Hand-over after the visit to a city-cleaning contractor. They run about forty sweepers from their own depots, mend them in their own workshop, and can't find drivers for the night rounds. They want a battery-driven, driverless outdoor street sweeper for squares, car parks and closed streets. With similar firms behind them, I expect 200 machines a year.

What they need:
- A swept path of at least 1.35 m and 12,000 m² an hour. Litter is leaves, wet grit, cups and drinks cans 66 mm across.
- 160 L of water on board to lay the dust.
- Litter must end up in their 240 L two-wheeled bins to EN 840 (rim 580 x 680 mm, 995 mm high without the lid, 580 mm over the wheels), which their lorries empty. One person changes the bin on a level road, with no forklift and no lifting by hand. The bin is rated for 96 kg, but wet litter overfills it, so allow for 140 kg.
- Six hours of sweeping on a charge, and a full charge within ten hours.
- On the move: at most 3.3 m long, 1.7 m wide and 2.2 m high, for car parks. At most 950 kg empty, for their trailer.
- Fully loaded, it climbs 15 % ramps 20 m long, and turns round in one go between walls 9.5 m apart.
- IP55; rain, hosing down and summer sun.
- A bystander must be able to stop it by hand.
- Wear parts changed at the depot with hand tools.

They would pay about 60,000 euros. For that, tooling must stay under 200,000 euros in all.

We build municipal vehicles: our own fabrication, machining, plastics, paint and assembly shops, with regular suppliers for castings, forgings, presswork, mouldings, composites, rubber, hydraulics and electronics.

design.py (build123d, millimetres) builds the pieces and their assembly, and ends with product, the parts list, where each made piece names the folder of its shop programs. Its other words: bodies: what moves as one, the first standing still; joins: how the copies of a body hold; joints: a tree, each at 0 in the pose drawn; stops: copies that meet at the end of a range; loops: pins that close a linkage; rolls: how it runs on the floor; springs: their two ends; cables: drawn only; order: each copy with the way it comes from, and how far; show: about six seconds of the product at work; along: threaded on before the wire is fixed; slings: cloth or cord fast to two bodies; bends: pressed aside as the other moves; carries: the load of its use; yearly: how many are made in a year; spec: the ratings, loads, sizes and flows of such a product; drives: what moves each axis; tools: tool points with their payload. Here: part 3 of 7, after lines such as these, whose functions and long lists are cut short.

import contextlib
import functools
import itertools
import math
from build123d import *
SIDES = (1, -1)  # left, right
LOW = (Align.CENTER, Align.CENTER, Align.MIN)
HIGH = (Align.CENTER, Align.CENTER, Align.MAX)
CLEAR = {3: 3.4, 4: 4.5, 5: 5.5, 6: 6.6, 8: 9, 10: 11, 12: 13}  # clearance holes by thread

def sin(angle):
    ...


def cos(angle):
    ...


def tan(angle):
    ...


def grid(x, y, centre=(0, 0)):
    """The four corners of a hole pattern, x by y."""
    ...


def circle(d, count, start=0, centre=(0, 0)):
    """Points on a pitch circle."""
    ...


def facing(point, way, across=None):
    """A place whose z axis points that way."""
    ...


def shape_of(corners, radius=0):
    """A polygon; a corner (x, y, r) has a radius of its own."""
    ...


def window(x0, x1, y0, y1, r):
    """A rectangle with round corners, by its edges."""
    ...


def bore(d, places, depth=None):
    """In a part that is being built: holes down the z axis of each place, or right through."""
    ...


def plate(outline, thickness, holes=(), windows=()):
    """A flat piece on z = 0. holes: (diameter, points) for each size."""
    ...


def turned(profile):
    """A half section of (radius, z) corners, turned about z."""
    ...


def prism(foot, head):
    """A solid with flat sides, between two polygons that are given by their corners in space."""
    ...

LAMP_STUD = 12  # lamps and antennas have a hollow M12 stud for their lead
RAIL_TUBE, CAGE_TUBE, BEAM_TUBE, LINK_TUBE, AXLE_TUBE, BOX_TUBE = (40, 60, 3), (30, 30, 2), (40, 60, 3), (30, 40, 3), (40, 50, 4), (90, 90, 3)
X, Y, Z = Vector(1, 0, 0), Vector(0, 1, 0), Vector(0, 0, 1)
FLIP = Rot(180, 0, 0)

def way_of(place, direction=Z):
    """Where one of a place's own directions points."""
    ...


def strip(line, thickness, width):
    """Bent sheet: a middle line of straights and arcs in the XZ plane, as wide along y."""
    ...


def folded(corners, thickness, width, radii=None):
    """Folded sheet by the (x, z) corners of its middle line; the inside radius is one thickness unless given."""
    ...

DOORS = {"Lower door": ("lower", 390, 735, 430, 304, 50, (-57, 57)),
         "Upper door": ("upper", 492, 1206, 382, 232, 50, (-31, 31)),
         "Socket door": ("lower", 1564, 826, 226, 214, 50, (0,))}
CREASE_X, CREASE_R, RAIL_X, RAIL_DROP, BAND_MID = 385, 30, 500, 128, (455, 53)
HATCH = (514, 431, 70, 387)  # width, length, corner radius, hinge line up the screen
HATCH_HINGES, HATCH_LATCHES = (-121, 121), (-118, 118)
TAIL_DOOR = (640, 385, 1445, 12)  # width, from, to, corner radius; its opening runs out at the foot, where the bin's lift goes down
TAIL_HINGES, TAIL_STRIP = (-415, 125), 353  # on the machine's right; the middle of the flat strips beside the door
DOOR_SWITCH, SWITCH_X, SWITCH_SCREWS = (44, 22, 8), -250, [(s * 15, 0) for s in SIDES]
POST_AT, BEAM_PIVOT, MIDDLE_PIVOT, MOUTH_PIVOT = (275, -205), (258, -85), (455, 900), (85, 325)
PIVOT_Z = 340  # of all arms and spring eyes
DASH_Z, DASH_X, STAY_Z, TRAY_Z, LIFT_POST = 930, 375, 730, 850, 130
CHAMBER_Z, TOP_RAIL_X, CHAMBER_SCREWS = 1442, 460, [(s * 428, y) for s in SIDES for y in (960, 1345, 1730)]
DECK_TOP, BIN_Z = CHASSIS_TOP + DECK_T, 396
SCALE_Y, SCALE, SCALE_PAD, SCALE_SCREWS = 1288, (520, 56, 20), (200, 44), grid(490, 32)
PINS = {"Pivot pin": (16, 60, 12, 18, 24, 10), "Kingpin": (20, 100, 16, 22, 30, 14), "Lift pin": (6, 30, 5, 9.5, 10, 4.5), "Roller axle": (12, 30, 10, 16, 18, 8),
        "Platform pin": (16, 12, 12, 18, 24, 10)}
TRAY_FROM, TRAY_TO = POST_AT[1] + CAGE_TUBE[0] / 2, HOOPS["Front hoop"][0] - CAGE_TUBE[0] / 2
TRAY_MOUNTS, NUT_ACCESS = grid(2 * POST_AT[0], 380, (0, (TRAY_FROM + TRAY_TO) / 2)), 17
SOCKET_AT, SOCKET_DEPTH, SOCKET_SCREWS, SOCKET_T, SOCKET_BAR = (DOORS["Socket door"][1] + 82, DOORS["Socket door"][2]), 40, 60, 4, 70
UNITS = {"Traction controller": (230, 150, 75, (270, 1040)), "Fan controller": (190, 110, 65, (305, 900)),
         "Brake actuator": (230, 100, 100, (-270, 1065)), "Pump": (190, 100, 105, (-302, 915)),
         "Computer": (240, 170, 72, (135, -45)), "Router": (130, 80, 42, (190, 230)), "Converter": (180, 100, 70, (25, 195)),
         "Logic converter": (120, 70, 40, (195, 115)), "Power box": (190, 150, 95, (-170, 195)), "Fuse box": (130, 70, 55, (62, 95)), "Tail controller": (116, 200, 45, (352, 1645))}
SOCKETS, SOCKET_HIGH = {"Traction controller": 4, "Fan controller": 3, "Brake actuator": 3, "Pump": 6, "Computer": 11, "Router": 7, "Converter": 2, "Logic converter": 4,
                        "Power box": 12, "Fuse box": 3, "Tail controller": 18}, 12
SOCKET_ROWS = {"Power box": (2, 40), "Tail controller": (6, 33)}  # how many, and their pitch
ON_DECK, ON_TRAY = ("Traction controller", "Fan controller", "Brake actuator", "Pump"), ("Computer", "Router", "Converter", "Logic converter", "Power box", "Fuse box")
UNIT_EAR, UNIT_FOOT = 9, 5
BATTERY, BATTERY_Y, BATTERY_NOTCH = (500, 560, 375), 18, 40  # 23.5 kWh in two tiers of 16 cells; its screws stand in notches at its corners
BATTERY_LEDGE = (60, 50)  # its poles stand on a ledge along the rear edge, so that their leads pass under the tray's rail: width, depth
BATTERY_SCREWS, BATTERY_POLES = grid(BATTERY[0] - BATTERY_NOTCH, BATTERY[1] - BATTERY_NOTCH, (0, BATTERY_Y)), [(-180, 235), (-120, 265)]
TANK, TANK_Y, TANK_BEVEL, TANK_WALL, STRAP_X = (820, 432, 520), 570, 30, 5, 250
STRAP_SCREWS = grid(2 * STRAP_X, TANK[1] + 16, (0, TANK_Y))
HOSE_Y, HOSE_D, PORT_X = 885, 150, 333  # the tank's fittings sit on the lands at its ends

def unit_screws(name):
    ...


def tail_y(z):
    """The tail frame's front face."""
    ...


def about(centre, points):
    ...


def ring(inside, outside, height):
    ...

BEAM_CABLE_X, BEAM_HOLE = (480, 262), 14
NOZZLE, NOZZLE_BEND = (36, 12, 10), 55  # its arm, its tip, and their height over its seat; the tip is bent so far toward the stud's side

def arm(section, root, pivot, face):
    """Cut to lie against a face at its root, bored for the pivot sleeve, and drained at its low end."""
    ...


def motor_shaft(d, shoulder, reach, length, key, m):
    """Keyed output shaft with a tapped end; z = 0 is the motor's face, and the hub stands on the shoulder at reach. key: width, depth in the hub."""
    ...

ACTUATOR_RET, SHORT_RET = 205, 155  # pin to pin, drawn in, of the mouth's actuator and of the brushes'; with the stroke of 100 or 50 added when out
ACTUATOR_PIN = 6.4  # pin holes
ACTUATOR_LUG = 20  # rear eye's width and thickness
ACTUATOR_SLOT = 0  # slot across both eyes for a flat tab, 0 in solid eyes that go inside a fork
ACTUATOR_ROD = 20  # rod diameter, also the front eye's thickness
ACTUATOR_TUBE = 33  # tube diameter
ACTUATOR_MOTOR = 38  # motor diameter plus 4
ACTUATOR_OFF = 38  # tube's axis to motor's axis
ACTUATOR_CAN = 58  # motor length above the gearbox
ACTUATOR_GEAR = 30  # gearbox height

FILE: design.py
def make_actuator_housing(closed=ACTUATOR_RET):
    low = ACTUATOR_LUG / 2 + 4  # gearbox's underside
    top = closed - ACTUATOR_ROD / 2 - ACTUATOR_PIN / 2 - 4
    with BuildPart() as housing:
        with BuildSketch(Plane.XY.offset(low)):
            with Locations((-ACTUATOR_OFF / 2, 0)):
                SlotCenterToCenter(ACTUATOR_OFF, ACTUATOR_MOTOR + 6)
        extrude(amount=ACTUATOR_GEAR)
        chamfer(housing.edges().group_by(Axis.Z)[0] + housing.edges().group_by(Axis.Z)[-1], 2)
        with BuildSketch(Plane.XY.offset(low + ACTUATOR_GEAR * 0.6)):
            with Locations((-ACTUATOR_OFF / 2, 0)):
                SlotCenterToCenter(ACTUATOR_OFF, ACTUATOR_MOTOR + 7)
                SlotCenterToCenter(ACTUATOR_OFF, ACTUATOR_MOTOR + 5, mode=Mode.SUBTRACT)
        extrude(amount=0.6, mode=Mode.SUBTRACT)  # gearbox joint
        with Locations((0, 0, low / 2 + 1)):
            Box(ACTUATOR_LUG, ACTUATOR_LUG, low + 2)
        with Locations(Location((0, 0, 0), (90, 0, 0))):
            Cylinder(ACTUATOR_LUG / 2, ACTUATOR_LUG)
            Cylinder(ACTUATOR_PIN / 2, 2 * ACTUATOR_LUG, mode=Mode.SUBTRACT)
        if ACTUATOR_SLOT:
            with Locations((0, 0, -2)):
                Box(2 * ACTUATOR_LUG, ACTUATOR_SLOT, ACTUATOR_LUG, mode=Mode.SUBTRACT)
        with Locations((-ACTUATOR_OFF * 0.9, 0, low - 5)):
            Cylinder(5, 12)  # cable gland
            Cylinder(2.5, 30)
        with Locations((0, 0, (low + ACTUATOR_GEAR + top) / 2)):
            Cylinder(ACTUATOR_TUBE / 2, top - low - ACTUATOR_GEAR)
        with Locations((0, 0, top - 7)):
            Cylinder(ACTUATOR_TUBE / 2 + 1.5, 14)  # end cap with the wiper
        with Locations((0, 0, low + ACTUATOR_GEAR - 2)):
            Cylinder(ACTUATOR_ROD / 2 + 0.15, closed, align=(Align.CENTER, Align.CENTER, Align.MIN), mode=Mode.SUBTRACT)
    return housing.part


def make_actuator_motor():
    with BuildPart() as motor:
        with Locations((-ACTUATOR_OFF, 0, ACTUATOR_LUG / 2 + 4 + ACTUATOR_GEAR)):
            Cylinder(ACTUATOR_MOTOR / 2 - 2, ACTUATOR_CAN, align=(Align.CENTER, Align.CENTER, Align.MIN))
            chamfer(motor.edges().group_by(Axis.Z)[-1], 2)
    return motor.part


def make_actuator_rod(closed=ACTUATOR_RET):
    with BuildPart() as rod:
        with Locations((0, 0, closed + ACTUATOR_ROD / 2)):
            Cylinder(ACTUATOR_ROD / 2, closed + ACTUATOR_ROD / 2 - ACTUATOR_LUG / 2 - 4 - ACTUATOR_GEAR, align=(Align.CENTER, Align.CENTER, Align.MAX))
        chamfer(rod.edges().group_by(Axis.Z)[-1], 2)
        with Locations(Location((0, 0, closed), (90, 0, 0))):
            Cylinder(ACTUATOR_PIN / 2, 2 * ACTUATOR_ROD, mode=Mode.SUBTRACT)
        if ACTUATOR_SLOT:
            with Locations((0, 0, closed + 2)):
                Box(2 * ACTUATOR_ROD, ACTUATOR_SLOT, ACTUATOR_ROD, mode=Mode.SUBTRACT)
    return rod.part


# Springs carry most of a floating brush's weight, and leave 40 N on its bristles: 3.8 N m of the motor's 6.8
# Wire, mean diameter, coils, free length between the pins, N/mm, N at which the coils part
COIL_SPRINGS, HOOK_SHANK = {"Beam spring": (4, 34, 26, 160, 2.55, 65), "Arm spring": (3.5, 30, 24, 136, 2.36, 45)}, 14


def coil_spring(name, length):
    """Stretched between two pins that lie along y, one at the origin and one up the z axis."""
    wire, d, *_ = COIL_SPRINGS[name]
    r, arch = d / 2, (d - wire - PINS["Lift pin"][0]) / 2 - 0.02
    start = arch + HOOK_SHANK
    with BuildPart() as spring:
        add(ring(d - wire - 0.4, d + wire + 0.4, length - 2 * start).moved(Pos(0, 0, start)))
        for end, way in ((0, 1), (length, -1)):
            at = lambda x, z: Vector(x, 0, end + way * z)
            hook = Wire([Edge.make_line(at(r, start + wire), at(r, arch)), Edge.make_three_point_arc(at(r, arch), at(0, arch - r), at(-r, arch)), Edge.make_line(at(-r, arch), at(-r, arch + 4))])
            sweep(Face(Wire.make_circle(wire / 2, Plane(hook @ 0, z_dir=hook % 0))), path=hook)
    return spring.part


# ---------------------------------------------------------------- suction mouth
# Drawn as it stands on the road, about the middle of its hose stub.
# Two wings gather what the brushes leave between them into an arch that passes a can; the air goes in there at 26 m/s.
MOUTH_LIFT, MOUTH, MOUTH_T = 4.5, (300, 170, 150), 3  # degrees lifted; width at the road, length, height
MOUTH_AT = Pos(0, MOUTH_PIVOT[1], PIVOT_Z) * Rot(MOUTH_LIFT, 0, 0) * Pos(0, HOSE_Y - MOUTH_PIVOT[1], -PIVOT_Z)
MOUTH_FOOT, MOUTH_TOP, MOUTH_ARCH, MOUTH_EDGE, MOUTH_ARM_Z = 10, 180, 72, 36, 120  # its sides' lower edge; its top's width; the arch; the edges that carry flaps
MOUTH_FACE, WING_X, WING, WING_ANGLE = MOUTH[1] / 2 + MOUTH_T, 160, 168, 45
FLAP_T, FLAP, FLAP_SCREW_X, FLAP_STRIP, FLAP_SCREW_Z = 5, (150, 56), (-45, 45), (20, 3), MOUTH_EDGE + 14
ROLLER, ROLLER_X, ROLLER_AT, LUG_T = (80, 28, 12), 100, (MOUTH_FACE + 62, 40), 5
STUB, STUB_BORE, CUFF, HOSE_LAP = 55, HOSE_D - 4, 30, 13  # the cuffs are stretched onto the stubs, and a clamp lies over each joint


def mouth_half(z):
    """The middle of the hood's sloping side."""
    return (MOUTH[0] - (MOUTH[0] - MOUTH_TOP) * (z - MOUTH_FOOT) / (MOUTH[2] - MOUTH_T / 2 - MOUTH_FOOT)) / 2


def flap_places():
    """Two behind the mouth and one in front of each wing; z points away from the steel."""
    ways = [Vector(s * cos(WING_ANGLE), -sin(WING_ANGLE), 0) for s in SIDES]
    wings = [facing(Vector(s * WING_X, -MOUTH_FACE + MOUTH_T / 2, FLAP_SCREW_Z) + way * (WING - FLAP[0] / 2 - 3), way.cross(Z) * s, way * s) * Pos(0, 0, MOUTH_T / 2) for s, way in zip(SIDES, ways)]
    return [facing((s * (FLAP[0] + 1) / 2, MOUTH_FACE, FLAP_SCREW_Z), Y, -X) for s in SIDES] + wings

def make_mouth_hood():
    with BuildPart() as hood:
        add(folded([(s * mouth_half(z), z) for s in SIDES for z in (MOUTH_FOOT, MOUTH[2] - MOUTH_T / 2)[::s]], MOUTH_T, MOUTH[1]))
        bore(STUB_BORE, [(0, 0)])
    return hood.part


MOUTH_FRONT = facing((0, MOUTH_T / 2 - MOUTH_FACE, 0), -Y, X)


def make_mouth_front():
    """y runs up, z forward."""
    top = MOUTH[2] + 2
    arch = shape_of([(s * (mouth_half(z) - MOUTH_T), z, r) for s in SIDES for z, r in ((0, 0), (MOUTH_ARCH, 10))[::s]])
    with BuildPart() as front:
        line = [(WING_X + WING * cos(WING_ANGLE), WING * sin(WING_ANGLE)), (WING_X, 0)]
        add(folded([(s * x, z) for s in SIDES for x, z in line[::s]], MOUTH_T, top - MOUTH_FOOT).moved(Pos(0, (top + MOUTH_FOOT) / 2, 0)))
        extrude(arch, amount=MOUTH_T, both=True, mode=Mode.SUBTRACT)
        for s in SIDES:
            wing = Pos(s * WING_X, 0, 0) * Rot(0, -s * WING_ANGLE, 0)
            for corners in ([(6, MOUTH_FOOT - 1), (14, MOUTH_EDGE), (WING + 1, MOUTH_EDGE), (WING + 1, MOUTH_FOOT - 1)], [(20, top + 1), (WING + 1, top + 1), (WING + 1, MOUTH_ARCH + 10)]):
                extrude(shape_of([(s * x, y) for x, y in corners]).moved(wing), amount=MOUTH_T, both=True, mode=Mode.SUBTRACT)
        bore(CLEAR[5], [MOUTH_FRONT.inverse() * at * Pos(x, 0, 1) for at in flap_places()[2:] for x in FLAP_SCREW_X], MOUTH_T + 2)
    return front.part


def make_mouth_back():
    half, top = MOUTH[0] / 2 + 2, MOUTH[2] + 2
    corners = [(half, MOUTH_EDGE, 3), (half, FLAP_SCREW_Z + 14, 6), (ROLLER_X + 8, top, 6)]
    return plate(shape_of([(s * x, z, r) for s in SIDES for x, z, r in corners[::s]]), MOUTH_T, [(CLEAR[5], [(at.position.X + x, FLAP_SCREW_Z) for at in flap_places()[:2] for x in FLAP_SCREW_X])])


def make_roller_lug():
    wall, (y, z) = MOUTH_FACE, ROLLER_AT
    return plate(shape_of([(wall, 66), (wall + 20, 66, 6), (y - 14, z - 16, 8), (y + 18, z - 16, 12), (y + 18, z + 16, 12), (wall + 20, 135, 8), (wall, 135)]), LUG_T, [(10.2, [ROLLER_AT])])


def make_hose_stub():
    return ring(STUB_BORE, HOSE_D, STUB)


def make_flap():
    return plate(window(-FLAP[0] / 2, FLAP[0] / 2, 10 - FLAP[1], 10, 2), FLAP_T, [(CLEAR[5], [(x, 0) for x in FLAP_SCREW_X])])


def make_flap_strip():
    return plate(window(5 - FLAP[0] / 2, FLAP[0] / 2 - 5, -FLAP_STRIP[0] / 2, FLAP_STRIP[0] / 2, 2), FLAP_STRIP[1], [(CLEAR[5], [(x, 0) for x in FLAP_SCREW_X])])


def mouth_arm_ends(side):
    return (MOUTH_AT * Pos(side * MOUTH_PIVOT[0], -MOUTH_FACE, MOUTH_ARM_Z)).position, (side * MOUTH_PIVOT[0], MOUTH_PIVOT[1], PIVOT_Z)


def make_mouth_arm():
    return arm(LINK_TUBE, *mouth_arm_ends(1), way_of(MOUTH_AT, Y))


def make_roller():
    d, width, bore_d = ROLLER
    return turned([(bore_d / 2 + 0.05, 0), (12, 0), (12, 2), (d / 2 - 3, 2), (d / 2, 5), (d / 2, width - 5), (d / 2 - 3, width - 2), (12, width - 2), (12, width), (bore_d / 2 + 0.05, width)])


# ---------------------------------------------------------------- bin, lid chamber, filters and fan
# A chute turns the litter down into the bin. The air leaves it by a leaf screen, two filters and the fan, and goes out at the tail: 0.6 m3/s, 36 m/s in the hose.
BIN_Y, BIN_HEIGHT, BIN_TOP, BIN_BOTTOM, BIN_RIM = 1480, 995, (536, 626), (400, 440), (580, 680)  # EN 840, 240 L
BIN_HANDLE, BIN_WHEELS, BIN_FOOT = (378, 970, 13), 580, (180, 30, 8)
# Two cylinders press a frame with a foam gasket onto the bin's rim, and lift it clear before the bin moves.
GASKET_T, SEAL_T, SEAL, SEAL_LIFT, SEAL_X = 20, 4, (670, 710, 22), 20, 314  # the frame's width, length and flanges
SEAL_Z, SEAL_CYLINDER, SEAL_ROD, SEAL_SCREWS = BIN_Z + BIN_HEIGHT + GASKET_T - 6, (40, 110), 16, [(0, s * 32) for s in SIDES]
FLOOR_T, CHAMBER_T, CHAMBER, CHAMBER_Y = 3, 2, (544, 152), (680, 1846)  # the filters' chamber: width and height, from and to
CHAMBER_TOP, CHAMBER_RIB_Y, SUCTION_PORT = CHAMBER_Z + FLOOR_T, (1100, 1840), (1400, 1530)  # the sensor's y and z, in the chamber's left wall
INLET_AT, CHUTE, CHUTE_Y, CHUTE_R, CHUTE_LIP, OUTLET_FROM = (184, 1025), 160, (948, 1305), 140, 38, 1172
CHUTE_X = INLET_AT[0] - CHUTE / 2
# Two packs of 85 pleats have 9.5 m2 of cloth, for 3.8 m/min. Each comes out downward with its leaf screen, by two thumb screws.
FILTER, FILTER_AT, FILTER_RIM, PLEATS, PLEAT = (232, 390, 125), [(s * 130, 1544) for s in SIDES], (12, 6), 85, 4.5  # the rim's width and thickness
FILTER_SCREWS, THUMB_SCREW = [(0, s * 215) for s in SIDES], (16, 12, 24, 15)  # DIN 464 M6: length, collar, head, height
# Their frame hangs under the floor on rubber mounts, so that suction presses it onto its gasket. The shaker rattles frame, filters and screens together.
FILTER_FRAME_T, FILTER_GASKET, FILTER_PLAY = 5, (12, 20), 5  # the gasket's width and free height
FILTER_MOUNT = (20, 15, 12, 12)  # diameter, height under the floor and over it, neck; a screw draws its two halves onto their steel sleeve
FILTER_MOUNTS, FILTER_Z = [(-200, 1192), (60, 1192), *[(s * x, y) for x, y in ((235, 1322), (170, 1772)) for s in SIDES]], CHAMBER_Z - FILTER_MOUNT[1] - FILTER_FRAME_T
SHAKER_AT, SHAKER, SHAKER_SCREWS, SHAKER_LEAD = (-89, 1258), (140, 120, 90), grid(70, 100), (60, 975)  # its length, and its foot's length and width
FAN_AT, NECK, IMPELLER, FAN_PLATE_T = (-115, 815), (250, 254, 94), (400, 95, 260), 4  # neck: bore, outside, length; impeller: diameter, width at the tips, eye
SCROLL_TOP, SCROLL_H, SCROLL_R, SCROLL_OFFSET, SCROLL_TURN, SCROLL_FLAT = 1375, 160, (249, 299), 25, 170, 6  # two arcs, for a fan that turns clockwise seen from above
# The ten blades trail, at 18 degrees to the tangent at the root and 35 at the tip: 2.5 kPa at 0.6 m3/s takes 2.2 kW.
BLADES, BLADE_R, BLADE_WRAP, BLADE_ARC = 10, (132, 198.5), 47, 295
SCROLL_FOOT = SCROLL_TOP - CHAMBER_T - SCROLL_H
# Motor, plate and impeller come out as one: six screws, down into a hollow in the tank, and back past the hose and through the bin's bay.
FAN_Z, FAN_HOLE, FAN_PLATE_D, FAN_PLATE_SCREWS, FAN_DROP = SCROLL_FOOT - 2 * FAN_PLATE_T, 408, 446, circle(428, 6), 152
FAN_SCREWS, FAN_PILOT, FAN_REACH, FAN_SHAFT, FAN_KEY, FAN_WASHER = circle(130, 4, 45), 110, 4, (28, 60), (8, 3.3), (10.5, 40, 5)  # IEC 100 B14: flange FT130, shaft 28 x 60
PILLAR_D, PILLAR_ANGLES = 14, ((120, 18), (315, 265, 215))  # on the first and the second arc
DUCT_T, DUCT_X, DUCT_FOOT, DUCT_HANGERS = 1.5, (-440, -327), 1095, (1250, 1700)  # it widens to the tail, and keeps hands over a metre from the impeller
VANES, VANE, VANE_DIP = (1135, 1195, 1255, 1315), 50, 20


def bin_body(inset):
    """It tapers from its rim to its floor."""
    with BuildPart() as body:
        corners = [[Vector(x, y, h) for x, y in grid(w - 2 * inset, l - 2 * inset)] for (w, l), h in ((BIN_BOTTOM, BIN_FOOT[2] + inset), (BIN_TOP, BIN_HEIGHT))]
        add(prism(*[[c[k] for k in (0, 1, 3, 2)] for c in corners]))
        fillet([e for e in body.edges() if e.length > BIN_TOP[1]], 50 - inset)
    return body.part


def make_bin():
    """Without its lid. It stands on a foot in front and on its wheels, which are at +y with the handle."""
    wall, (foot_width, foot_length, clear) = 3, BIN_FOOT
    with BuildPart() as bin_:
        add(bin_body(0))
        extrude(window(-BIN_RIM[0] / 2, BIN_RIM[0] / 2, -BIN_RIM[1] / 2, BIN_RIM[1] / 2, 55).moved(Pos(0, 0, BIN_HEIGHT)), amount=-14)
        fillet(bin_.faces().sort_by(Axis.Z)[-1].edges(), 7)
        with Locations((0, SCALE_Y - BIN_Y)):
            Box(foot_width, foot_length, clear, align=LOW)
        with Locations(facing((0, BIN_HANDLE[0], BIN_HANDLE[1]), X)):
            Cylinder(BIN_HANDLE[2], 460)
        with Locations(*[(s * 215, BIN_HANDLE[0] - 22, BIN_HANDLE[1] + 6) for s in SIDES]):
            Box(16, 56, 26)
        with Locations(facing((0, BIN_BOTTOM[1] / 2 + 12, 100), X)):
            Cylinder(14, BIN_WHEELS - 10)
            with Locations(*[(0, 0, s * (BIN_WHEELS / 2 - 24.5)) for s in SIDES]):
                Cylinder(100, 48)
        add(bin_body(wall), mode=Mode.SUBTRACT)
    return bin_.part


def bin_opening(grow):
    """About the bin's middle."""
    w, l = BIN_TOP[0] / 2 - 3 + grow, BIN_TOP[1] / 2 - 3 + grow
    return window(-w, w, -l, l, 10 + grow)


def make_bin_gasket():
    return plate(bin_opening(24), GASKET_T, windows=[bin_opening(0)])


def make_seal_frame():
    """Its underside is on z = 0."""
    width, length, flange = SEAL
    with BuildPart() as frame:
        add(folded([(s * (width - SEAL_T) / 2, z) for s in SIDES for z in (-flange, SEAL_T / 2)[::s]], SEAL_T, length))
        extrude(bin_opening(0), amount=SEAL_T, mode=Mode.SUBTRACT)
        bore(CLEAR[8], [(s * SEAL_X, 0) for s in SIDES])
    return frame.part


def make_bellows():
    """Two folds of coated fabric, with a flange at each end."""
    high, wall = CHAMBER_Z - SEAL_Z - SEAL_T, 1.5
    folds = lambda inset: [bin_opening(12 + 8 * (k % 2) - inset).moved(Pos(0, 0, high * k / 4)) for k in range(5)]
    with BuildPart() as bellows:
        loft(folds(0), ruled=True)
        loft(folds(wall), ruled=True, mode=Mode.SUBTRACT)
        add([plate(bin_opening(11.8), wall, windows=[bin_opening(2)]).moved(Pos(0, 0, z)) for z in (0, high - wall)])
    return bellows.part


def make_seal_cylinder():
    """Its flange stands on z = 0, and the rod leaves downward."""
    d, high = SEAL_CYLINDER
    with BuildPart() as cylinder:
        add(plate(window(-d / 2, d / 2, -40, 40, 6), UNIT_FOOT, [(CLEAR[5], SEAL_SCREWS)]))
        Cylinder(d / 2, high, align=LOW)
        bore(SEAL_ROD + 0.2, [FLIP], 30 + SEAL_LIFT + 1)
    return cylinder.part


def make_seal_rod():
    """Its tapped end is on z = 0."""
    with BuildPart() as rod:
        Cylinder(SEAL_ROD / 2, CHAMBER_TOP - SEAL_Z - SEAL_T + 30, align=LOW)
        bore(8, [FLIP], 18)
    return rod.part


def filter_outline(grow, at=(0, 0)):
    """About a pack of pleats."""
    return window(at[0] - FILTER[0] / 2 - grow, at[0] + FILTER[0] / 2 + grow, at[1] - FILTER[1] / 2 - grow, at[1] + FILTER[1] / 2 + grow, 3)


def shaker_opening(grow):
    """It runs on into the right filter's."""
    (x, y), half = SHAKER_AT, SHAKER[0] / 2 + FILTER_PLAY + grow
    return window(x - half, x + half, y - SHAKER[1] / 2 - FILTER_PLAY - grow, FILTER_AT[0][1], 3)


def make_chamber_floor():
    end, wide, back = tail_y(CHAMBER_TOP) - 3, CHAMBER_SCREWS[0][0] + 12, CHAMBER_Y[1] + 8
    outline = shape_of([(-wide, 620), (-300, 490), (110, 490), (290, 665), (wide, 930), (wide, 1765), (380, 1820), (380, end), (325, end), (300, back), (-300, back), (-325, end), (-380, end), (-380, 1820), (-wide, 1765)], 12)
    holes = [(CLEAR[6], CHAMBER_SCREWS), (FILTER_MOUNT[3], FILTER_MOUNTS), (STUB_BORE, [INLET_AT]), (NECK[0], [FAN_AT]), (BEAM_HOLE, [SHAKER_LEAD]), (SEAL_ROD + 1, [(s * SEAL_X, BIN_Y) for s in SIDES]),
             (CLEAR[5], unit_screws("Tail controller") + [p for s in SIDES for p in about((s * SEAL_X, BIN_Y), SEAL_SCREWS)])]
    outlet = shape_of([(CHUTE_X + 3, OUTLET_FROM, 8), (CHUTE_X + CHUTE - 3, OUTLET_FROM, 50), (CHUTE_X + CHUTE - 3, CHUTE_Y[1] - 3, 8), (CHUTE_X + 3, CHUTE_Y[1] - 3, 8)])
    return plate(outline, FLOOR_T, holes, [outlet, shaker_opening(0), *[filter_outline(FILTER_PLAY - 1, at) for at in FILTER_AT]])


def make_chamber_hood():
    half, top = (CHAMBER[0] - CHAMBER_T) / 2, CHAMBER[1] - CHAMBER_T / 2
    with BuildPart() as hood:
        add(folded([(-half, 0), (-half, top), (half, top), (half, 0)], CHAMBER_T, CHAMBER_Y[1] - CHAMBER_Y[0]))
        bore(LAMP_STUD + 0.5, [facing((CHAMBER[0] / 2, SUCTION_PORT[0] - sum(CHAMBER_Y) / 2, SUCTION_PORT[1] - CHAMBER_TOP), X)], CHAMBER_T + 1)
    return hood.part


def make_chamber_end():
    return plate(shape_of([(-CHAMBER[0] / 2, 0), (CHAMBER[0] / 2, 0), (CHAMBER[0] / 2, CHAMBER[1], 4), (-CHAMBER[0] / 2, CHAMBER[1], 4)]), CHAMBER_T)


def make_chamber_rib():
    """Stands between the filters, and props the hood against the suction; x runs back from y = 0, and y up."""
    (front, back), top, land, count = CHAMBER_RIB_Y, CHAMBER[1] - CHAMBER_T, 25, 4
    pitch = (back - front - land) / count
    return plate(window(front, back, 0, top, 0), FLOOR_T, windows=[window(front + land + k * pitch, front + (k + 1) * pitch, land, top - land, 30) for k in range(count)])


def chute_corners(inset):
    top = CHAMBER[1] - CHAMBER_T - FLOOR_T - inset
    return [(CHUTE_Y[0] + inset, 0), (CHUTE_Y[0] + inset, top), (CHUTE_Y[1] - inset, top), (CHUTE_Y[1] - inset, 0)]


def make_chute():
    """The wall that the grit runs along; x runs back from y = 0."""
    return folded(chute_corners(0), FLOOR_T, CHUTE, [CHUTE_R] * 2)


def make_chute_side():
    return plate(shape_of([(*p, r) for p, r in zip(chute_corners(-FLOOR_T), (0, CHUTE_R + 4, CHUTE_R + 4, 0))]), FLOOR_T)


def make_chute_lip():
    """Under the floor it leads the litter on past the filters' frame, down into the bin. It stands along y, and z runs back."""
    side, back = CHUTE_X + FLOOR_T / 2, CHUTE_Y[1] - FLOOR_T / 2
    return folded([(side, OUTLET_FROM + FILTER_PLAY), (side, back), (CHUTE_X + CHUTE - FILTER_PLAY, back)], FLOOR_T, CHUTE_LIP)


def make_suction_sensor():
    """Tells a choked hose, blind filters or a bin that is full of leaves."""
    return with_stud(turned([(0, 0), (13, 0), (13, 34), (7, 34), (7, 44), (0, 44)]))


def filter_flange():
    """With an ear at each end."""
    with BuildSketch() as outline:
        add(filter_outline(FILTER_RIM[0]))
        SlotCenterToCenter(2 * FILTER_SCREWS[0][1], THUMB_SCREW[2], rotation=90)
    return outline.face()


def make_leaf_screen():
    """Keeps leaves and paper in the bin, and off its filter."""
    bar, rows, columns = 3, 3, 15
    across, along = FILTER[0] / columns, FILTER[1] / rows
    gap = window((bar - across) / 2, (across - bar) / 2, (bar - along) / 2, (along - bar) / 2, 0)
    return plate(filter_flange(), CHAMBER_T, [(CLEAR[6], FILTER_SCREWS)], [gap.moved(at) for at in GridLocations(across, along, columns, rows).local_locations])


def make_filter_frame():
    """It fills the bin's mouth, all but the chute's corner."""
    half, reach = (size / 2 - 3 - FILTER_PLAY for size in BIN_TOP)
    x, y = CHUTE_X - FILTER_PLAY, CHUTE_Y[1] + FILTER_PLAY
    outline = shape_of([(-half, BIN_Y - reach), (x, BIN_Y - reach), (x, y, 4), (half, y), (half, BIN_Y + reach), (-half, BIN_Y + reach)], 8)
    holes = [(4, about(SHAKER_AT, SHAKER_SCREWS)), (6, [p for at in FILTER_AT for p in about(at, FILTER_SCREWS)]), (CLEAR[6], FILTER_MOUNTS)]
    return plate(outline, FILTER_FRAME_T, holes, [filter_outline(2, at) for at in FILTER_AT])


def make_filter_gasket():
    """Soft foam between the floating frame and the floor, squeezed by a quarter."""
    width, high = FILTER_GASKET
    with BuildSketch() as outline:
        add([shaker_opening(width), *[filter_outline(2 + width, at) for at in FILTER_AT]])
    return plate(outline.face(), high, windows=[shaker_opening(0), *[filter_outline(2, at) for at in FILTER_AT]])


def make_filter_mount():
    d, high, _, neck = FILTER_MOUNT
    return turned([(CLEAR[6] / 2, 0), (d / 2, 0), (d / 2, high), (neck / 2, high), (neck / 2, high + FLOOR_T), (CLEAR[6] / 2, high + FLOOR_T)])


def make_filter_mount_cap():
    """The frame's weight presses it onto the floor; its steel top has the thread."""
    d, _, high, _ = FILTER_MOUNT
    return ring(6, d, high)


def make_filter():
    """A flange under z = 0, and a pack of pleats that stands up through the frame."""
    with BuildPart() as panel:
        extrude(filter_flange(), amount=FILTER_RIM[1], dir=-Z)
        extrude(filter_outline(0), amount=FILTER[2])
        with GridLocations(0, PLEAT, 1, PLEATS):
            Box(FILTER[0] - 8, PLEAT - 1.5, FILTER[2], align=LOW, mode=Mode.SUBTRACT)
        bore(CLEAR[6], FILTER_SCREWS)
    return panel.part


def make_thumb_screw():
    length, collar, head, high = THUMB_SCREW
    return turned([(0, -length), (2.4, -length), (3, 0.6 - length), (3, 0), (collar / 2, 0), (collar / 2, high - 5), (head / 2, high - 5), (head / 2, high), (0, high)])


def make_shaker():
    with BuildPart() as shaker:
        Box(SHAKER[2], SHAKER[1], 5, align=LOW)
        with Locations(facing((0, 0, 32), X)):
            Cylinder(30, SHAKER[0])
        bore(CLEAR[4], SHAKER_SCREWS)
    return shaker.part


def scroll_centres():
    """The arcs meet in a short flat."""
    second, joint_at = Vector(-SCROLL_OFFSET, 0), Vector(cos(180 + SCROLL_TURN), sin(180 + SCROLL_TURN))
    return second + joint_at * (SCROLL_R[1] - SCROLL_R[0]) + Z.cross(joint_at) * SCROLL_FLAT, second


def on_scroll(k, angle, out=0):
    """A point on the middle of the scroll's first or second arc, from the fan's axis."""
    return scroll_centres()[k] + Vector(cos(angle), sin(angle)) * (SCROLL_R[k] + out)


def scroll_arcs(out=0):
    """From the tongue round to the outlet."""
    return [Edge.make_three_point_arc(*[on_scroll(k, 180 + SCROLL_TURN * (2 - k - part), out) for part in (0, 0.5, 1)]) for k in (0, 1)]


def scroll_pillars():
    return [tuple(on_scroll(k, angle, (PILLAR_D + CHAMBER_T) / 2 + 0.2))[:2] for k, angles in enumerate(PILLAR_ANGLES) for angle in angles]


DUCT_FROM = FAN_AT[1] + on_scroll(0, 180 + 2 * SCROLL_TURN).Y - SCROLL_FLAT


def make_scroll():
    """Two rolled arcs with a short flat between them and at each end; it stands along y."""
    first, second = scroll_arcs()
    line = [Edge.make_line(first @ 0 - first % 0 * SCROLL_FLAT, first @ 0), first, Edge.make_line(first @ 1, second @ 0), second, Edge.make_line(second @ 1, second @ 1 + Y * (DUCT_FROM - FAN_AT[1]))]
    return strip(Wire(line).moved(Rot(90, 0, 0)), CHAMBER_T, SCROLL_H)


def scroll_outline():
    """Top and bottom of the fan's housing."""
    first, second = scroll_arcs(20)
    right, mouth = DUCT_X[0] - FAN_AT[0] - 1, DUCT_FROM - FAN_AT[1]
    with BuildSketch() as outline:
        with BuildLine():
            add([first, second])
            Line(first @ 1, second @ 0)
            Polyline(second @ 1, ((second @ 1).X, mouth), ((first @ 0).X, mouth), first @ 0)
        make_face()
        add(window(right, 400, -400, 400, 0), mode=Mode.INTERSECT)
        add(window(right - 1, DUCT_X[1] - FAN_AT[0], mouth, 400, 0), mode=Mode.SUBTRACT)
        with Locations(Vector(INLET_AT) - FAN_AT):
            Circle(HOSE_D / 2 + 14, mode=Mode.SUBTRACT)
    return outline.face()


def make_scroll_top():
    return plate(scroll_outline(), CHAMBER_T, [(NECK[1] + 0.2, [(0, 0)]), (PILLAR_D + 0.2, scroll_pillars())])


def make_fan_neck():
    return ring(*NECK)


def make_fan_pillar():
    with BuildPart() as pillar:
        Cylinder(PILLAR_D / 2, CHAMBER_Z - SCROLL_FOOT, align=LOW)
    return pillar.part


def make_scroll_bottom():
    return plate(scroll_outline(), FAN_PLATE_T, [(FAN_HOLE, [(0, 0)]), (6, FAN_PLATE_SCREWS)])


def make_fan_plate():
    return plate(Face(Wire.make_circle(FAN_PLATE_D / 2)), FAN_PLATE_T, [(FAN_PILOT + 0.3, [(0, 0)]), (CLEAR[8], FAN_SCREWS), (CLEAR[6], FAN_PLATE_SCREWS)])


def fins(tip, start, length):
    """Cooling fins along a motor's body."""
    with BuildPart() as ribs:
        with BuildSketch(Plane.XY.offset(start)):
            with PolarLocations(tip - 8, 20):
                Rectangle(15.8, 4)
        extrude(amount=length)
    return ribs.part


def make_fan_motor():
    """Its face is on z = 0 and the shaft points to +z."""
    with BuildPart() as motor:
        add(turned([(17.55, 3), (FAN_PILOT / 2, 3), (FAN_PILOT / 2, 0), (80, 0), (80, -20), (72, -20), (72, -175), (60, -190), (0, -190), (0, -30.1), (17.55, -30.1)]))
        add(fins(82, -160, 133))
        bore(8, FAN_SCREWS, 18)
    return motor.part


def make_fan_motor_shaft():
    return motor_shaft(FAN_SHAFT[0], 35, FAN_REACH, FAN_SHAFT[1], FAN_KEY, 10)


def make_impeller():
    """Sold balanced, with its keyed hub, which stands on z = 0. It turns clockwise seen from +z."""
    (d, width, eye), r, hub, back = IMPELLER, FAN_SHAFT[0] / 2 + 0.01, FAN_SHAFT[1] + 1, 20
    shroud, lip = back + width, CHAMBER_Z - NECK[2] - FAN_Z - FAN_REACH + 7
    with BuildPart() as impeller:
        add(turned([(r + 0.5, 0), (28, 0), (28, back - 3), (d / 2, back - 3), (d / 2, back), (28, back), (28, hub), (r, hub), (r, 0.5)]))
        add(turned([(d / 2, shroud), (eye / 2 + 14, shroud), (eye / 2, shroud + 14), (eye / 2, lip), (eye / 2 + 2, lip), (eye / 2 + 2, shroud + 15), (eye / 2 + 15, shroud + 2), (d / 2, shroud + 2)]))
        with BuildSketch(Plane.XY.offset(back)):
            with BuildLine():
                RadiusArc((BLADE_R[0], 0), (BLADE_R[1] * cos(BLADE_WRAP), BLADE_R[1] * sin(BLADE_WRAP)), -BLADE_ARC)
                offset(amount=1)
            blade = make_face(mode=Mode.PRIVATE)
            with PolarLocations(0, BLADES):
                add(blade)
        extrude(amount=width + 1)
        Box(FAN_SHAFT[0] / 2 + FAN_KEY[1], FAN_KEY[0], hub, align=(Align.MIN, Align.CENTER, Align.MIN), mode=Mode.SUBTRACT)
    return impeller.part


def duct_end(x, z):
    """The duct ends just ahead of the tail, whose corner wraps forward."""
    return tail_y(z) - 4 - max(-x - CREASE_X + 8, 0) * 1.2


def duct_floor(x):
    """(y, z) of the start and the end of its lower edge."""
    return (DUCT_FROM, SCROLL_FOOT), (duct_end(x, DUCT_FOOT), DUCT_FOOT + (duct_end(0, DUCT_FOOT) - duct_end(x, DUCT_FOOT)) * duct_fall())


def duct_fall():
    return (SCROLL_FOOT - DUCT_FOOT) / (duct_end(0, DUCT_FOOT) - DUCT_FROM)


def duct_wall(x):
    top = SCROLL_TOP - DUCT_T
    return plate(shape_of([*duct_floor(x), (duct_end(x, top), top), (DUCT_FROM, top)]), DUCT_T)


def make_inner_duct_wall():
    return duct_wall(DUCT_X[1])


def make_outer_duct_wall():
    return duct_wall(DUCT_X[0])


def duct_strip(z, stretch=1):
    """Top or floor, from the duct's start."""
    ends = [(x, (duct_end(x, z) - DUCT_FROM) * stretch) for x in (DUCT_X[1], 8 - CREASE_X, DUCT_X[0])]
    return plate(shape_of([(DUCT_X[0], 0), (DUCT_X[1], 0), *ends]), DUCT_T)


def make_duct_top():
    return duct_strip(SCROLL_TOP)


def make_duct_floor():
    return duct_strip(DUCT_FOOT, math.hypot(1, duct_fall()))


def make_duct_vane():
    half = (DUCT_X[1] - DUCT_X[0]) / 2 - DUCT_T
    return plate(window(-half, half, -VANE, 0, 0), DUCT_T)


def make_duct_hanger():
    return plate(window(-30, 30, 0, CHAMBER_Z - SCROLL_TOP, 0), FLOOR_T)


HOSE_LEAD, HOSE_BEND = (300, 300), 200  # its straight lengths at the mouth and at the chamber; the radius of its bends
HOSE_FROM, HOSE_TO = MOUTH_AT * Pos(0, 0, MOUTH[2] + STUB - HOSE_LAP), Pos(*INLET_AT, CHAMBER_Z - STUB + HOSE_LAP)


def make_hose():
    """It rises past the tank, and steps across to the chamber's inlet in two easy bends."""
    start, end = HOSE_FROM.position, HOSE_TO.position
    with BuildPart() as hose:
        with BuildLine() as path:
            FilletPolyline([start, start + way_of(HOSE_FROM) * HOSE_LEAD[0], end - Z * HOSE_LEAD[1], end], radius=HOSE_BEND)
        sweep((Face(Wire.make_circle(HOSE_D / 2 + 4)) - Face(Wire.make_circle(HOSE_D / 2))).moved(HOSE_FROM), path=path.wire())
    return hose.part


def make_hose_cuff():
    return ring(HOSE_D - 3, HOSE_D + 8, CUFF)


def make_hose_clamp():
    with BuildPart() as clamp:
        add(ring(HOSE_D + 7.6, HOSE_D + 9.6, 12))
        with Locations((HOSE_D / 2 + 9, 0, 6)):
            Box(10, 26, 12)
    return clamp.part


# ---------------------------------------------------------------- water
# A float valve ends the filling at 160 L; should it stick, the overflow, which is also the vent, runs out under the deck.
# By fitting: where it sits, and its hole
TANK_FITTINGS = {"Float valve": (facing((-PORT_X, 120, TANK[2]), Z), 50), "Tank cap": (facing((PORT_X, -60, TANK[2]), Z), 50), "Overflow": (facing((PORT_X, 40, TANK[2]), Z), 32),
                 "Level probe": (facing((0, -60, TANK[2]), Z), 20), "Tank connector": (facing((-PORT_X, 0, 0), -Z), 20), "Drain cock": (facing((PORT_X, 0, 0), -Z), 20)}
STRAP, STRAP_GROOVE, RIB_SLOPE = (40, 3), 12, 28
TANK_RIBS, END_RIBS = (-STRAP_X, -STRAP_X / 3, STRAP_X / 3, STRAP_X), (TANK[2] / 3, 2 * TANK[2] / 3)  # grooves stiffen the walls; the straps lie in two of them
TANK_HOLLOW = (92, 380, 12)  # round the fan's motor: its depth from the axis, the height where it starts to run out, and the bevel at its rim


def tank_bevel(deep):
    return TANK_BEVEL - deep * (2 - math.sqrt(2))


def tank_girth(deep):
    """The (y, z) corners of a cut across the tank, so deep under its skin; from the foot of its front wall over the top."""
    half, top, cut = TANK[1] / 2 - deep, TANK[2] - deep, tank_bevel(deep)
    front = [(cut - half, deep), (-half, deep + cut), (-half, top - cut), (cut - half, top)]
    return front + [(-y, z) for y, z in front[::-1]]


def tank_form(inset):
    with BuildPart() as form:
        with Locations((0, 0, inset)):
            Box(*(size - 2 * inset for size in TANK), align=LOW)
        chamfer(form.edges(), tank_bevel(inset))
        half, out = STRAP[0] / 2 + 0.5 + inset * tan(RIB_SLOPE / 2), (STRAP_GROOVE + 2) / tan(RIB_SLOPE)
        groove = ((-half - out, inset - 2), (-half, inset + STRAP_GROOVE), (half, inset + STRAP_GROOVE), (half + out, inset - 2))  # across it, and how deep
        girth = lambda deep: shape_of(tank_girth(deep))
        waist = loft([girth(deep).moved(facing((at, 0, 0), X, Y)) for at, deep in groove], ruled=True, mode=Mode.PRIVATE)
        collar = extrude(girth(-20).moved(facing((0, 0, 0), X, Y)), amount=half + out, both=True, mode=Mode.PRIVATE) - waist
        add([collar.moved(Pos(x, 0, 0)) for x in TANK_RIBS], mode=Mode.SUBTRACT)
        for s, z in itertools.product(SIDES, END_RIBS):
            with BuildSketch(Plane.XZ):
                add(shape_of([(s * (TANK[0] / 2 - deep), z + at) for at, deep in groove]))
            extrude(amount=TANK[1], both=True, mode=Mode.SUBTRACT)
        r, floor, rim = TANK_HOLLOW
        low, high = floor - inset * tan(22.5), TANK[2] - rim - inset * tan(22.5)
        for out, z in ((10 - r, low + 10 - r), (0, low), (0, high), (2 * rim, high + 2 * rim)):
            reach = r + inset + out
            with BuildSketch(Plane((FAN_AT[0], FAN_AT[1] - TANK_Y, z))):
                add(shape_of([(s * (reach * tan(22.5) + y), y - reach) for s in SIDES for y in (0, reach)[::s]]))
        loft(ruled=True, mode=Mode.SUBTRACT)
    return form.part


def make_tank():
    with BuildPart() as tank:
        add(tank_form(0) - tank_form(TANK_WALL))
        for place, d in TANK_FITTINGS.values():
            bore(d, [place], TANK_WALL + 2)
    return tank.part


STRAP_FOOT = STRAP_SCREWS[0][1] - TANK_Y


def strap_corners():
    """It lies on the groove's sides and top, and just clears its bevels."""
    t = STRAP[1]
    half, top = (TANK[1] + t) / 2 - STRAP_GROOVE, TANK[2] - STRAP_GROOVE + t / 2
    cut = tank_bevel(STRAP_GROOVE - t / 2) - 1
    front = [(-STRAP_FOOT - 11, t / 2), (-half, t / 2), (-half, top - cut), (cut - half, top)]
    return front + [(-x, z) for x, z in front[::-1]]


def make_tank_strap():
    """x runs along the machine."""
    with BuildPart() as strap:
        add(folded(strap_corners(), STRAP[1], STRAP[0]))
        bore(CLEAR[5], [(s * STRAP_FOOT, 0) for s in SIDES])
    return strap.part


def boss(name, passage, over, under=()):
    """A fitting in its spin-weld boss, whose flange lies on z = 0. over and under: its half section outside and inside the tank."""
    r = TANK_FITTINGS[name][1] / 2
    inside = list(under) or [(passage, -7)]
    return turned([*inside, (r - 1, -7), (r - 0.1, -5), (r - 0.1, 0), (r + 6, 0), (r + 6, 5), *over, (passage, over[-1][1])])


def make_tank_connector():
    return boss("Tank connector", 5, [(6.5, 5), (6.5, 24)])


def make_float_valve():
    return boss("Float valve", 0, [(13, 5), (13, 16), (6.5, 16), (6.5, 34)], [(0, -100), (22, -100), (22, -30)])


def make_tank_cap():
    return boss("Tank cap", 0, [(27, 5), (27, 9), (31, 9), (31, 26)])


def make_overflow():
    return boss("Overflow", 10.5, [(12.5, 5), (12.5, 24)])


def make_level_probe():
    return boss("Level probe", 0, [(11, 5), (11, 16)], [(0, 20 - TANK[2]), (6, 20 - TANK[2]), (6, -7)])


def make_drain_cock():
    with BuildPart() as cock:
        add(boss("Drain cock", 5, [(9, 5), (9, 16), (13, 16), (13, 44), (7, 44), (7, 58)]))
        with Locations((16, 0, 30)):
            Box(8, 10, 40)
    return cock.part


def make_nozzle():
    """On an M6 stud, which points to -z. The hose comes in at -y, and the tip is at +y."""
    reach, tip, high = NOZZLE
    elbow = Pos(0, reach, high) * Rot(-90 - NOZZLE_BEND, 0, 0)
    with BuildPart() as nozzle:
        with BuildSketch():
            RegularPolygon(8, 6, major_radius=False)
        extrude(amount=18)
        Cylinder(3, 7, align=HIGH)
        with Locations(facing((0, -18, high), Y)):
            Cylinder(4, 18 + reach, align=LOW)
        with Locations(elbow):
            Cylinder(5.5, 10, rotation=(0, 90, 0))
            Cylinder(4.5, tip, align=LOW)
        bore(2, [facing((0, -18, high), -Y)], 18 + reach + 1)
        bore(1, [elbow * Pos(0, 0, tip)], tip)
    return nozzle.part


# ---------------------------------------------------------------- electrics
MOUNT, TRAY_T = (25, 20, 18), 8  # mount: diameter, height, studs; the tray is tapped, and spreads the units' heat
TRAY_TOP = TRAY_Z + CAGE_TUBE[1] / 2 + MOUNT[1] + TRAY_T
CASE, CASE_AT, CASE_WALL, CASE_LID = (220, 160, 55), (-135, -45), 3, 4
CASE_SCREWS, LID_SCREWS, GLANDS = grid(CASE[0] + 20, CASE[1] - 40), grid(CASE[0] - 14, CASE[1] - 14), (-66, -22, 22, 66)
TRAY_SCREWS = [p for name in ON_TRAY for p in unit_screws(name)] + [(CASE_AT[0] + x, CASE_AT[1] + y) for x, y in CASE_SCREWS]
GLAND_Z = 38
BOARD, BOARD_Z, BOARD_SCREWS = (180, 120, 1.6), 9, grid(170, 110)


def make_battery():
    with BuildPart() as battery:
        Box(*BATTERY, align=LOW)
        with Locations((0, 0, BATTERY[2] - 30)):
            Box(BATTERY[0] + 2, BATTERY[1] + 2, 4)
        with Locations(*[(x, y, 5) for x, y in grid(*BATTERY[:2])]):
            Box(2 * BATTERY_NOTCH, 2 * BATTERY_NOTCH, BATTERY[2], align=LOW, mode=Mode.SUBTRACT)
        with Locations((0, BATTERY[1] / 2, BATTERY[2])):
            Box(2 * BATTERY[0], 2 * BATTERY_LEDGE[0], BATTERY_LEDGE[1], align=HIGH, mode=Mode.SUBTRACT)
        with Locations(*[(x, y, BATTERY[2] - BATTERY_LEDGE[1]) for x, y in BATTERY_POLES]):
            Cylinder(14, 22, align=LOW)
        bore(CLEAR[8], [(x, y - BATTERY_Y, 5) for x, y in BATTERY_SCREWS], 5)
    return battery.part

def unit_sockets(name):
    """The sockets on top of a unit, and their pitch."""
    length, width, height, _ = UNITS[name]
    count, body = SOCKETS[name], length - 4 * UNIT_EAR
    if name in ("Pump", "Brake actuator"):
        return [(body / 2 - 15 - k // 3 * 30, (k % 3 - 1) * 30, height) for k in range(count)], 20
    rows, step = SOCKET_ROWS.get(name, (1, 0))
    row = count // rows
    return [(body * ((k % row + 0.5) / row - 0.5), width / 2 - 16 - k // row * step, height) for k in range(count)], body / row


def add_sockets(name):
    places, pitch = unit_sockets(name)
    with Locations(*places):
        Cylinder(min(13, pitch / 2 - 0.5), SOCKET_HIGH, align=LOW)


def cased_unit(name, fins=0):
    """A sealed case on a foot plate."""
    length, width, height, at = UNITS[name]
    body = length - 4 * UNIT_EAR
    with BuildPart() as unit:
        Box(body, width, height, align=LOW)
        fillet(unit.edges().filter_by(Axis.Z), 6)
        Box(length, width - 12, UNIT_FOOT, align=LOW)
        if fins:
            with Locations((0, -32, height)):
                with GridLocations(body / (fins + 1), 0, fins, 1):
                    Box(body / (fins + 1) * 0.6, width, 14, align=HIGH, mode=Mode.SUBTRACT)
        add_sockets(name)
        bore(CLEAR[5], [(x - at[0], y - at[1]) for x, y in unit_screws(name)])
    return unit.part


def make_power_box():
    """The main switch is on its front corner, within reach of the hatch."""
    _, width, height, _ = UNITS["Power box"]
    with BuildPart() as box:
        add(cased_unit("Power box"))
        with Locations((40, 30 - width / 2, height)):
            Cylinder(22, 6, align=LOW)
            Box(40, 10, 22, align=LOW)
    return box.part


def motor_unit(name):
    """A motor with a pump head or a master cylinder at its end, on a foot plate."""
    length, width, height, at = UNITS[name]
    body = length - 4 * UNIT_EAR
    with BuildPart() as unit:
        Box(length, width - 12, UNIT_FOOT, align=LOW)
        with Locations((body / 2, 0, 0)):
            Box(60, width, height, align=(Align.MAX, Align.CENTER, Align.MIN))
        with Locations((0, 0, 38)):
            Cylinder(36, body - 2, rotation=(0, 90, 0))
        add_sockets(name)
        bore(CLEAR[5], [(x - at[0], y - at[1]) for x, y in unit_screws(name)])
    return unit.part


def grommet(hole, panel):
    """The panel's outer face is on z = 0."""
    r, lip = hole / 2, 2
    return turned([(r - lip, lip), (r + lip, lip), (r + lip, 0), (r, 0), (r, -panel), (r + lip / 2, -panel), (r - lip / 2, -panel - lip), (r - lip, -panel - lip)])


def make_mount():
    """Rubber buffer with an M6 stud at both ends."""
    with BuildPart() as mount:
        Cylinder(MOUNT[0] / 2, MOUNT[1], align=LOW)
        with Locations((0, 0, -MOUNT[2])):
            Cylinder(3, MOUNT[1] + 2 * MOUNT[2], align=LOW)
    return mount.part


def make_tray():
    return plate(window(-POST_AT[0] - 18, POST_AT[0] + 18, TRAY_FROM + 25, TRAY_TO - 12, 12), TRAY_T, [(5, TRAY_SCREWS), (CLEAR[6], TRAY_MOUNTS)])


def make_case():
    """Die-cast IP65 box with lid pillars, board bosses and four glands at +y."""
    length, width, height = CASE
    with BuildPart() as case:
        extrude(window(-length / 2, length / 2, -width / 2, width / 2, 6), amount=height)
        Box(length + 40, width - 20, UNIT_FOOT, align=LOW)
        with Locations(*[facing((x, width / 2, GLAND_Z), Y) for x in GLANDS]):
            Cylinder(14, 16, align=LOW)
        extrude(window(CASE_WALL - length / 2, length / 2 - CASE_WALL, CASE_WALL - width / 2, width / 2 - CASE_WALL, 3).moved(Pos(0, 0, CASE_WALL)), amount=height, mode=Mode.SUBTRACT)
        with Locations(*LID_SCREWS):
            Cylinder(6, height, align=LOW)
        with Locations(*BOARD_SCREWS):
            Cylinder(3.5, BOARD_Z, align=LOW)
        bore(4, [(x, y, height) for x, y in LID_SCREWS], 14)
        bore(3, [(x, y, BOARD_Z) for x, y in BOARD_SCREWS], 6)
        bore(20, [facing((x, width / 2 + 16, GLAND_Z), Y) for x in GLANDS], 16 + CASE_WALL + 1)
        bore(CLEAR[5], CASE_SCREWS)
    return case.part


def make_case_lid():
    return plate(window(-CASE[0] / 2, CASE[0] / 2, -CASE[1] / 2, CASE[1] / 2, 6), CASE_LID, [(CLEAR[4], LID_SCREWS)])


def terminal(k, n):
    """On the board, the nth plug of those whose cables leave by one gland."""
    return GLANDS[k] - 8, 42 - 16 * n


def make_board():
    return plate(window(-BOARD[0] / 2, BOARD[0] / 2, -BOARD[1] / 2, BOARD[1] / 2, 0), BOARD[2], [(3.2, BOARD_SCREWS)])


def panel_socket(d):
    with BuildPart() as socket:
        extrude(window(-SOCKET_SCREWS / 2 - 8, SOCKET_SCREWS / 2 + 8, -27, 27, 10), amount=5)
        add(turned([(0, -30), (19, -30), (19, 0), (d / 2, 0), (d / 2, 28), (d / 2 - 4, 28), (d / 2 - 4, 10), (0, 10)]))
        bore(CLEAR[4], [(s * SOCKET_SCREWS / 2, 0) for s in SIDES])
    return socket.part


def make_stop_button():
    return turned([(0, -20), (11, -20), (11, 0), (15, 0), (15, 10), (9, 10), (9, 16), (20, 16), (20, 26, 6), (0, 29)])


INDUSTRIAL_PUSH_BUTTON_BEZEL = 29.5  # bezel diameter
INDUSTRIAL_PUSH_BUTTON_BEZEL_H = 11  # bezel height
INDUSTRIAL_PUSH_BUTTON_THREAD = 22  # barrel thread, major diameter
INDUSTRIAL_PUSH_BUTTON_BUTTON = 22.5  # button diameter
INDUSTRIAL_PUSH_BUTTON_RAISE = 0  # button's top above the bezel
INDUSTRIAL_PUSH_BUTTON_TRAVEL = 4  # button travel
INDUSTRIAL_PUSH_BUTTON_PANEL = 2  # panel thickness for which the nut is drawn
INDUSTRIAL_PUSH_BUTTON_BLOCKS = [-10]  # x of each contact block's middle
INDUSTRIAL_PUSH_BUTTON_BLOCK_L = 40  # contact block length, along y
INDUSTRIAL_PUSH_BUTTON_DEPTH = 52  # depth behind the panel's front


def make_industrial_push_button_barrel():
    with BuildPart() as barrel:
        with Locations((0, 0, INDUSTRIAL_PUSH_BUTTON_BEZEL_H / 2)):
            Cylinder(INDUSTRIAL_PUSH_BUTTON_BEZEL / 2, INDUSTRIAL_PUSH_BUTTON_BEZEL_H)
        chamfer(barrel.edges().sort_by(Axis.Z)[-1], 2.2)
        with Locations((0, 0, -9)):
            Cylinder(INDUSTRIAL_PUSH_BUTTON_THREAD / 2, 18)
        with Locations((0, 0, 1)):
            Cylinder(INDUSTRIAL_PUSH_BUTTON_BUTTON / 2 + 0.15, 20, align=(Align.CENTER, Align.CENTER, Align.MIN), mode=Mode.SUBTRACT)
        with Locations((0, INDUSTRIAL_PUSH_BUTTON_THREAD / 2, -0.8)):
            Box(3, 2.4, 1.6)  # key for the notch in the panel
    return barrel.part


def make_industrial_push_button_button():
    with BuildPart() as button:
        with Locations((0, 0, 1.2 + INDUSTRIAL_PUSH_BUTTON_TRAVEL)):
            Cylinder(INDUSTRIAL_PUSH_BUTTON_BUTTON / 2, INDUSTRIAL_PUSH_BUTTON_BEZEL_H + INDUSTRIAL_PUSH_BUTTON_RAISE - 1.2 - INDUSTRIAL_PUSH_BUTTON_TRAVEL, align=(Align.CENTER, Align.CENTER, Align.MIN))
        chamfer(button.edges().sort_by(Axis.Z)[-1], 0.6)
    return button.part


def make_industrial_push_button_nut():
    with BuildPart() as nut:
        with BuildSketch(Plane.XY.offset(-INDUSTRIAL_PUSH_BUTTON_PANEL)):
            Circle(14)
            with PolarLocations(14, 12):
                Circle(1, mode=Mode.SUBTRACT)  # grips for the ring spanner
            Circle(INDUSTRIAL_PUSH_BUTTON_THREAD / 2 + 0.05, mode=Mode.SUBTRACT)
        extrude(amount=-5)
    return nut.part


def make_industrial_push_button_blocks():
    with BuildPart() as blocks:
        with BuildSketch(Plane.XY.offset(-14)):
            RectangleRounded(30, INDUSTRIAL_PUSH_BUTTON_BLOCK_L, 2)  # collar that clips on the barrel
        extrude(amount=-10)
        with Locations((0, 0, -14)):
            Cylinder(INDUSTRIAL_PUSH_BUTTON_THREAD / 2 + 0.05, 8, mode=Mode.SUBTRACT)
        with Locations(*[(x, 0, -12 - INDUSTRIAL_PUSH_BUTTON_DEPTH / 2) for x in INDUSTRIAL_PUSH_BUTTON_BLOCKS]):
            Box(9.6, INDUSTRIAL_PUSH_BUTTON_BLOCK_L - 2, INDUSTRIAL_PUSH_BUTTON_DEPTH - 24)
        with Locations(*[(x, s * (INDUSTRIAL_PUSH_BUTTON_BLOCK_L / 2 - 6), -INDUSTRIAL_PUSH_BUTTON_DEPTH) for x in INDUSTRIAL_PUSH_BUTTON_BLOCKS for s in (-1, 1)]):
            Cylinder(3.3, 8, mode=Mode.SUBTRACT)  # terminal screws
        with Locations(*[(x, s * (INDUSTRIAL_PUSH_BUTTON_BLOCK_L / 2 - 6), -INDUSTRIAL_PUSH_BUTTON_DEPTH + 3) for x in INDUSTRIAL_PUSH_BUTTON_BLOCKS for s in (-1, 1)]):
            Cylinder(2.8, 2.4)
            Box(6, 0.8, 1.2, align=(Align.CENTER, Align.CENTER, Align.MAX), mode=Mode.SUBTRACT)
    return blocks.part


def make_stop_contacts():
    with BuildPart() as block:
        Box(30, 40, 48, align=HIGH)
        bore(22, [(0, 0, 0)], 16)
    return block.part


def make_door_switch():
    """The coded switch and its magnet have the same case."""
    length, width, high = DOOR_SWITCH
    return plate(window(-length / 2, length / 2, -width / 2, width / 2, 3), high, [(CLEAR[4], SWITCH_SCREWS)])


# ---------------------------------------------------------------- doors
# A door is drawn from its hinge line: x across it, y along the hinge, z out.
HINGE = (28, 60, 3, 4)  # leaf width, length, thickness, knuckle radius
HINGE_OPEN = 113  # to the hinge's stop
LATCH_IN, LATCH_D = 52, 20
# name: width, height, corner radius, hinges, latches
LEAVES = {**{name: (*d[3:7], (0,)) for name, d in DOORS.items()},
          "Hatch": (HATCH[1], HATCH[0], HATCH[2], HATCH_HINGES, HATCH_LATCHES),
          "Tail door": (TAIL_DOOR[0], TAIL_DOOR[2] - TAIL_DOOR[1], TAIL_DOOR[3], [-h for h in TAIL_HINGES], (0, -450))}
TAIL_DOOR_AT = Pos(TAIL_DOOR[0] / 2, (TAIL_DOOR[1] + TAIL_DOOR[2]) / 2) * Rot(0, 0, 180)
# The tail door is screwed on a frame of steel angle, and its second latch holds the corner with the switch's magnet
DOOR_ANGLE, STILE_X, STILE_HALF, STILE_SCREWS, ANGLE_HOLE = (20, 3), (50, 535), 480, (-420, 0, 420), 12
DOOR_SCREWS = [(x + s * ANGLE_HOLE, y) for x, s in zip(STILE_X[::-1], SIDES) for y in STILE_SCREWS] + [(sum(STILE_X) / 2, s * (STILE_HALF - DOOR_ANGLE[0] + ANGLE_HOLE)) for s in SIDES]
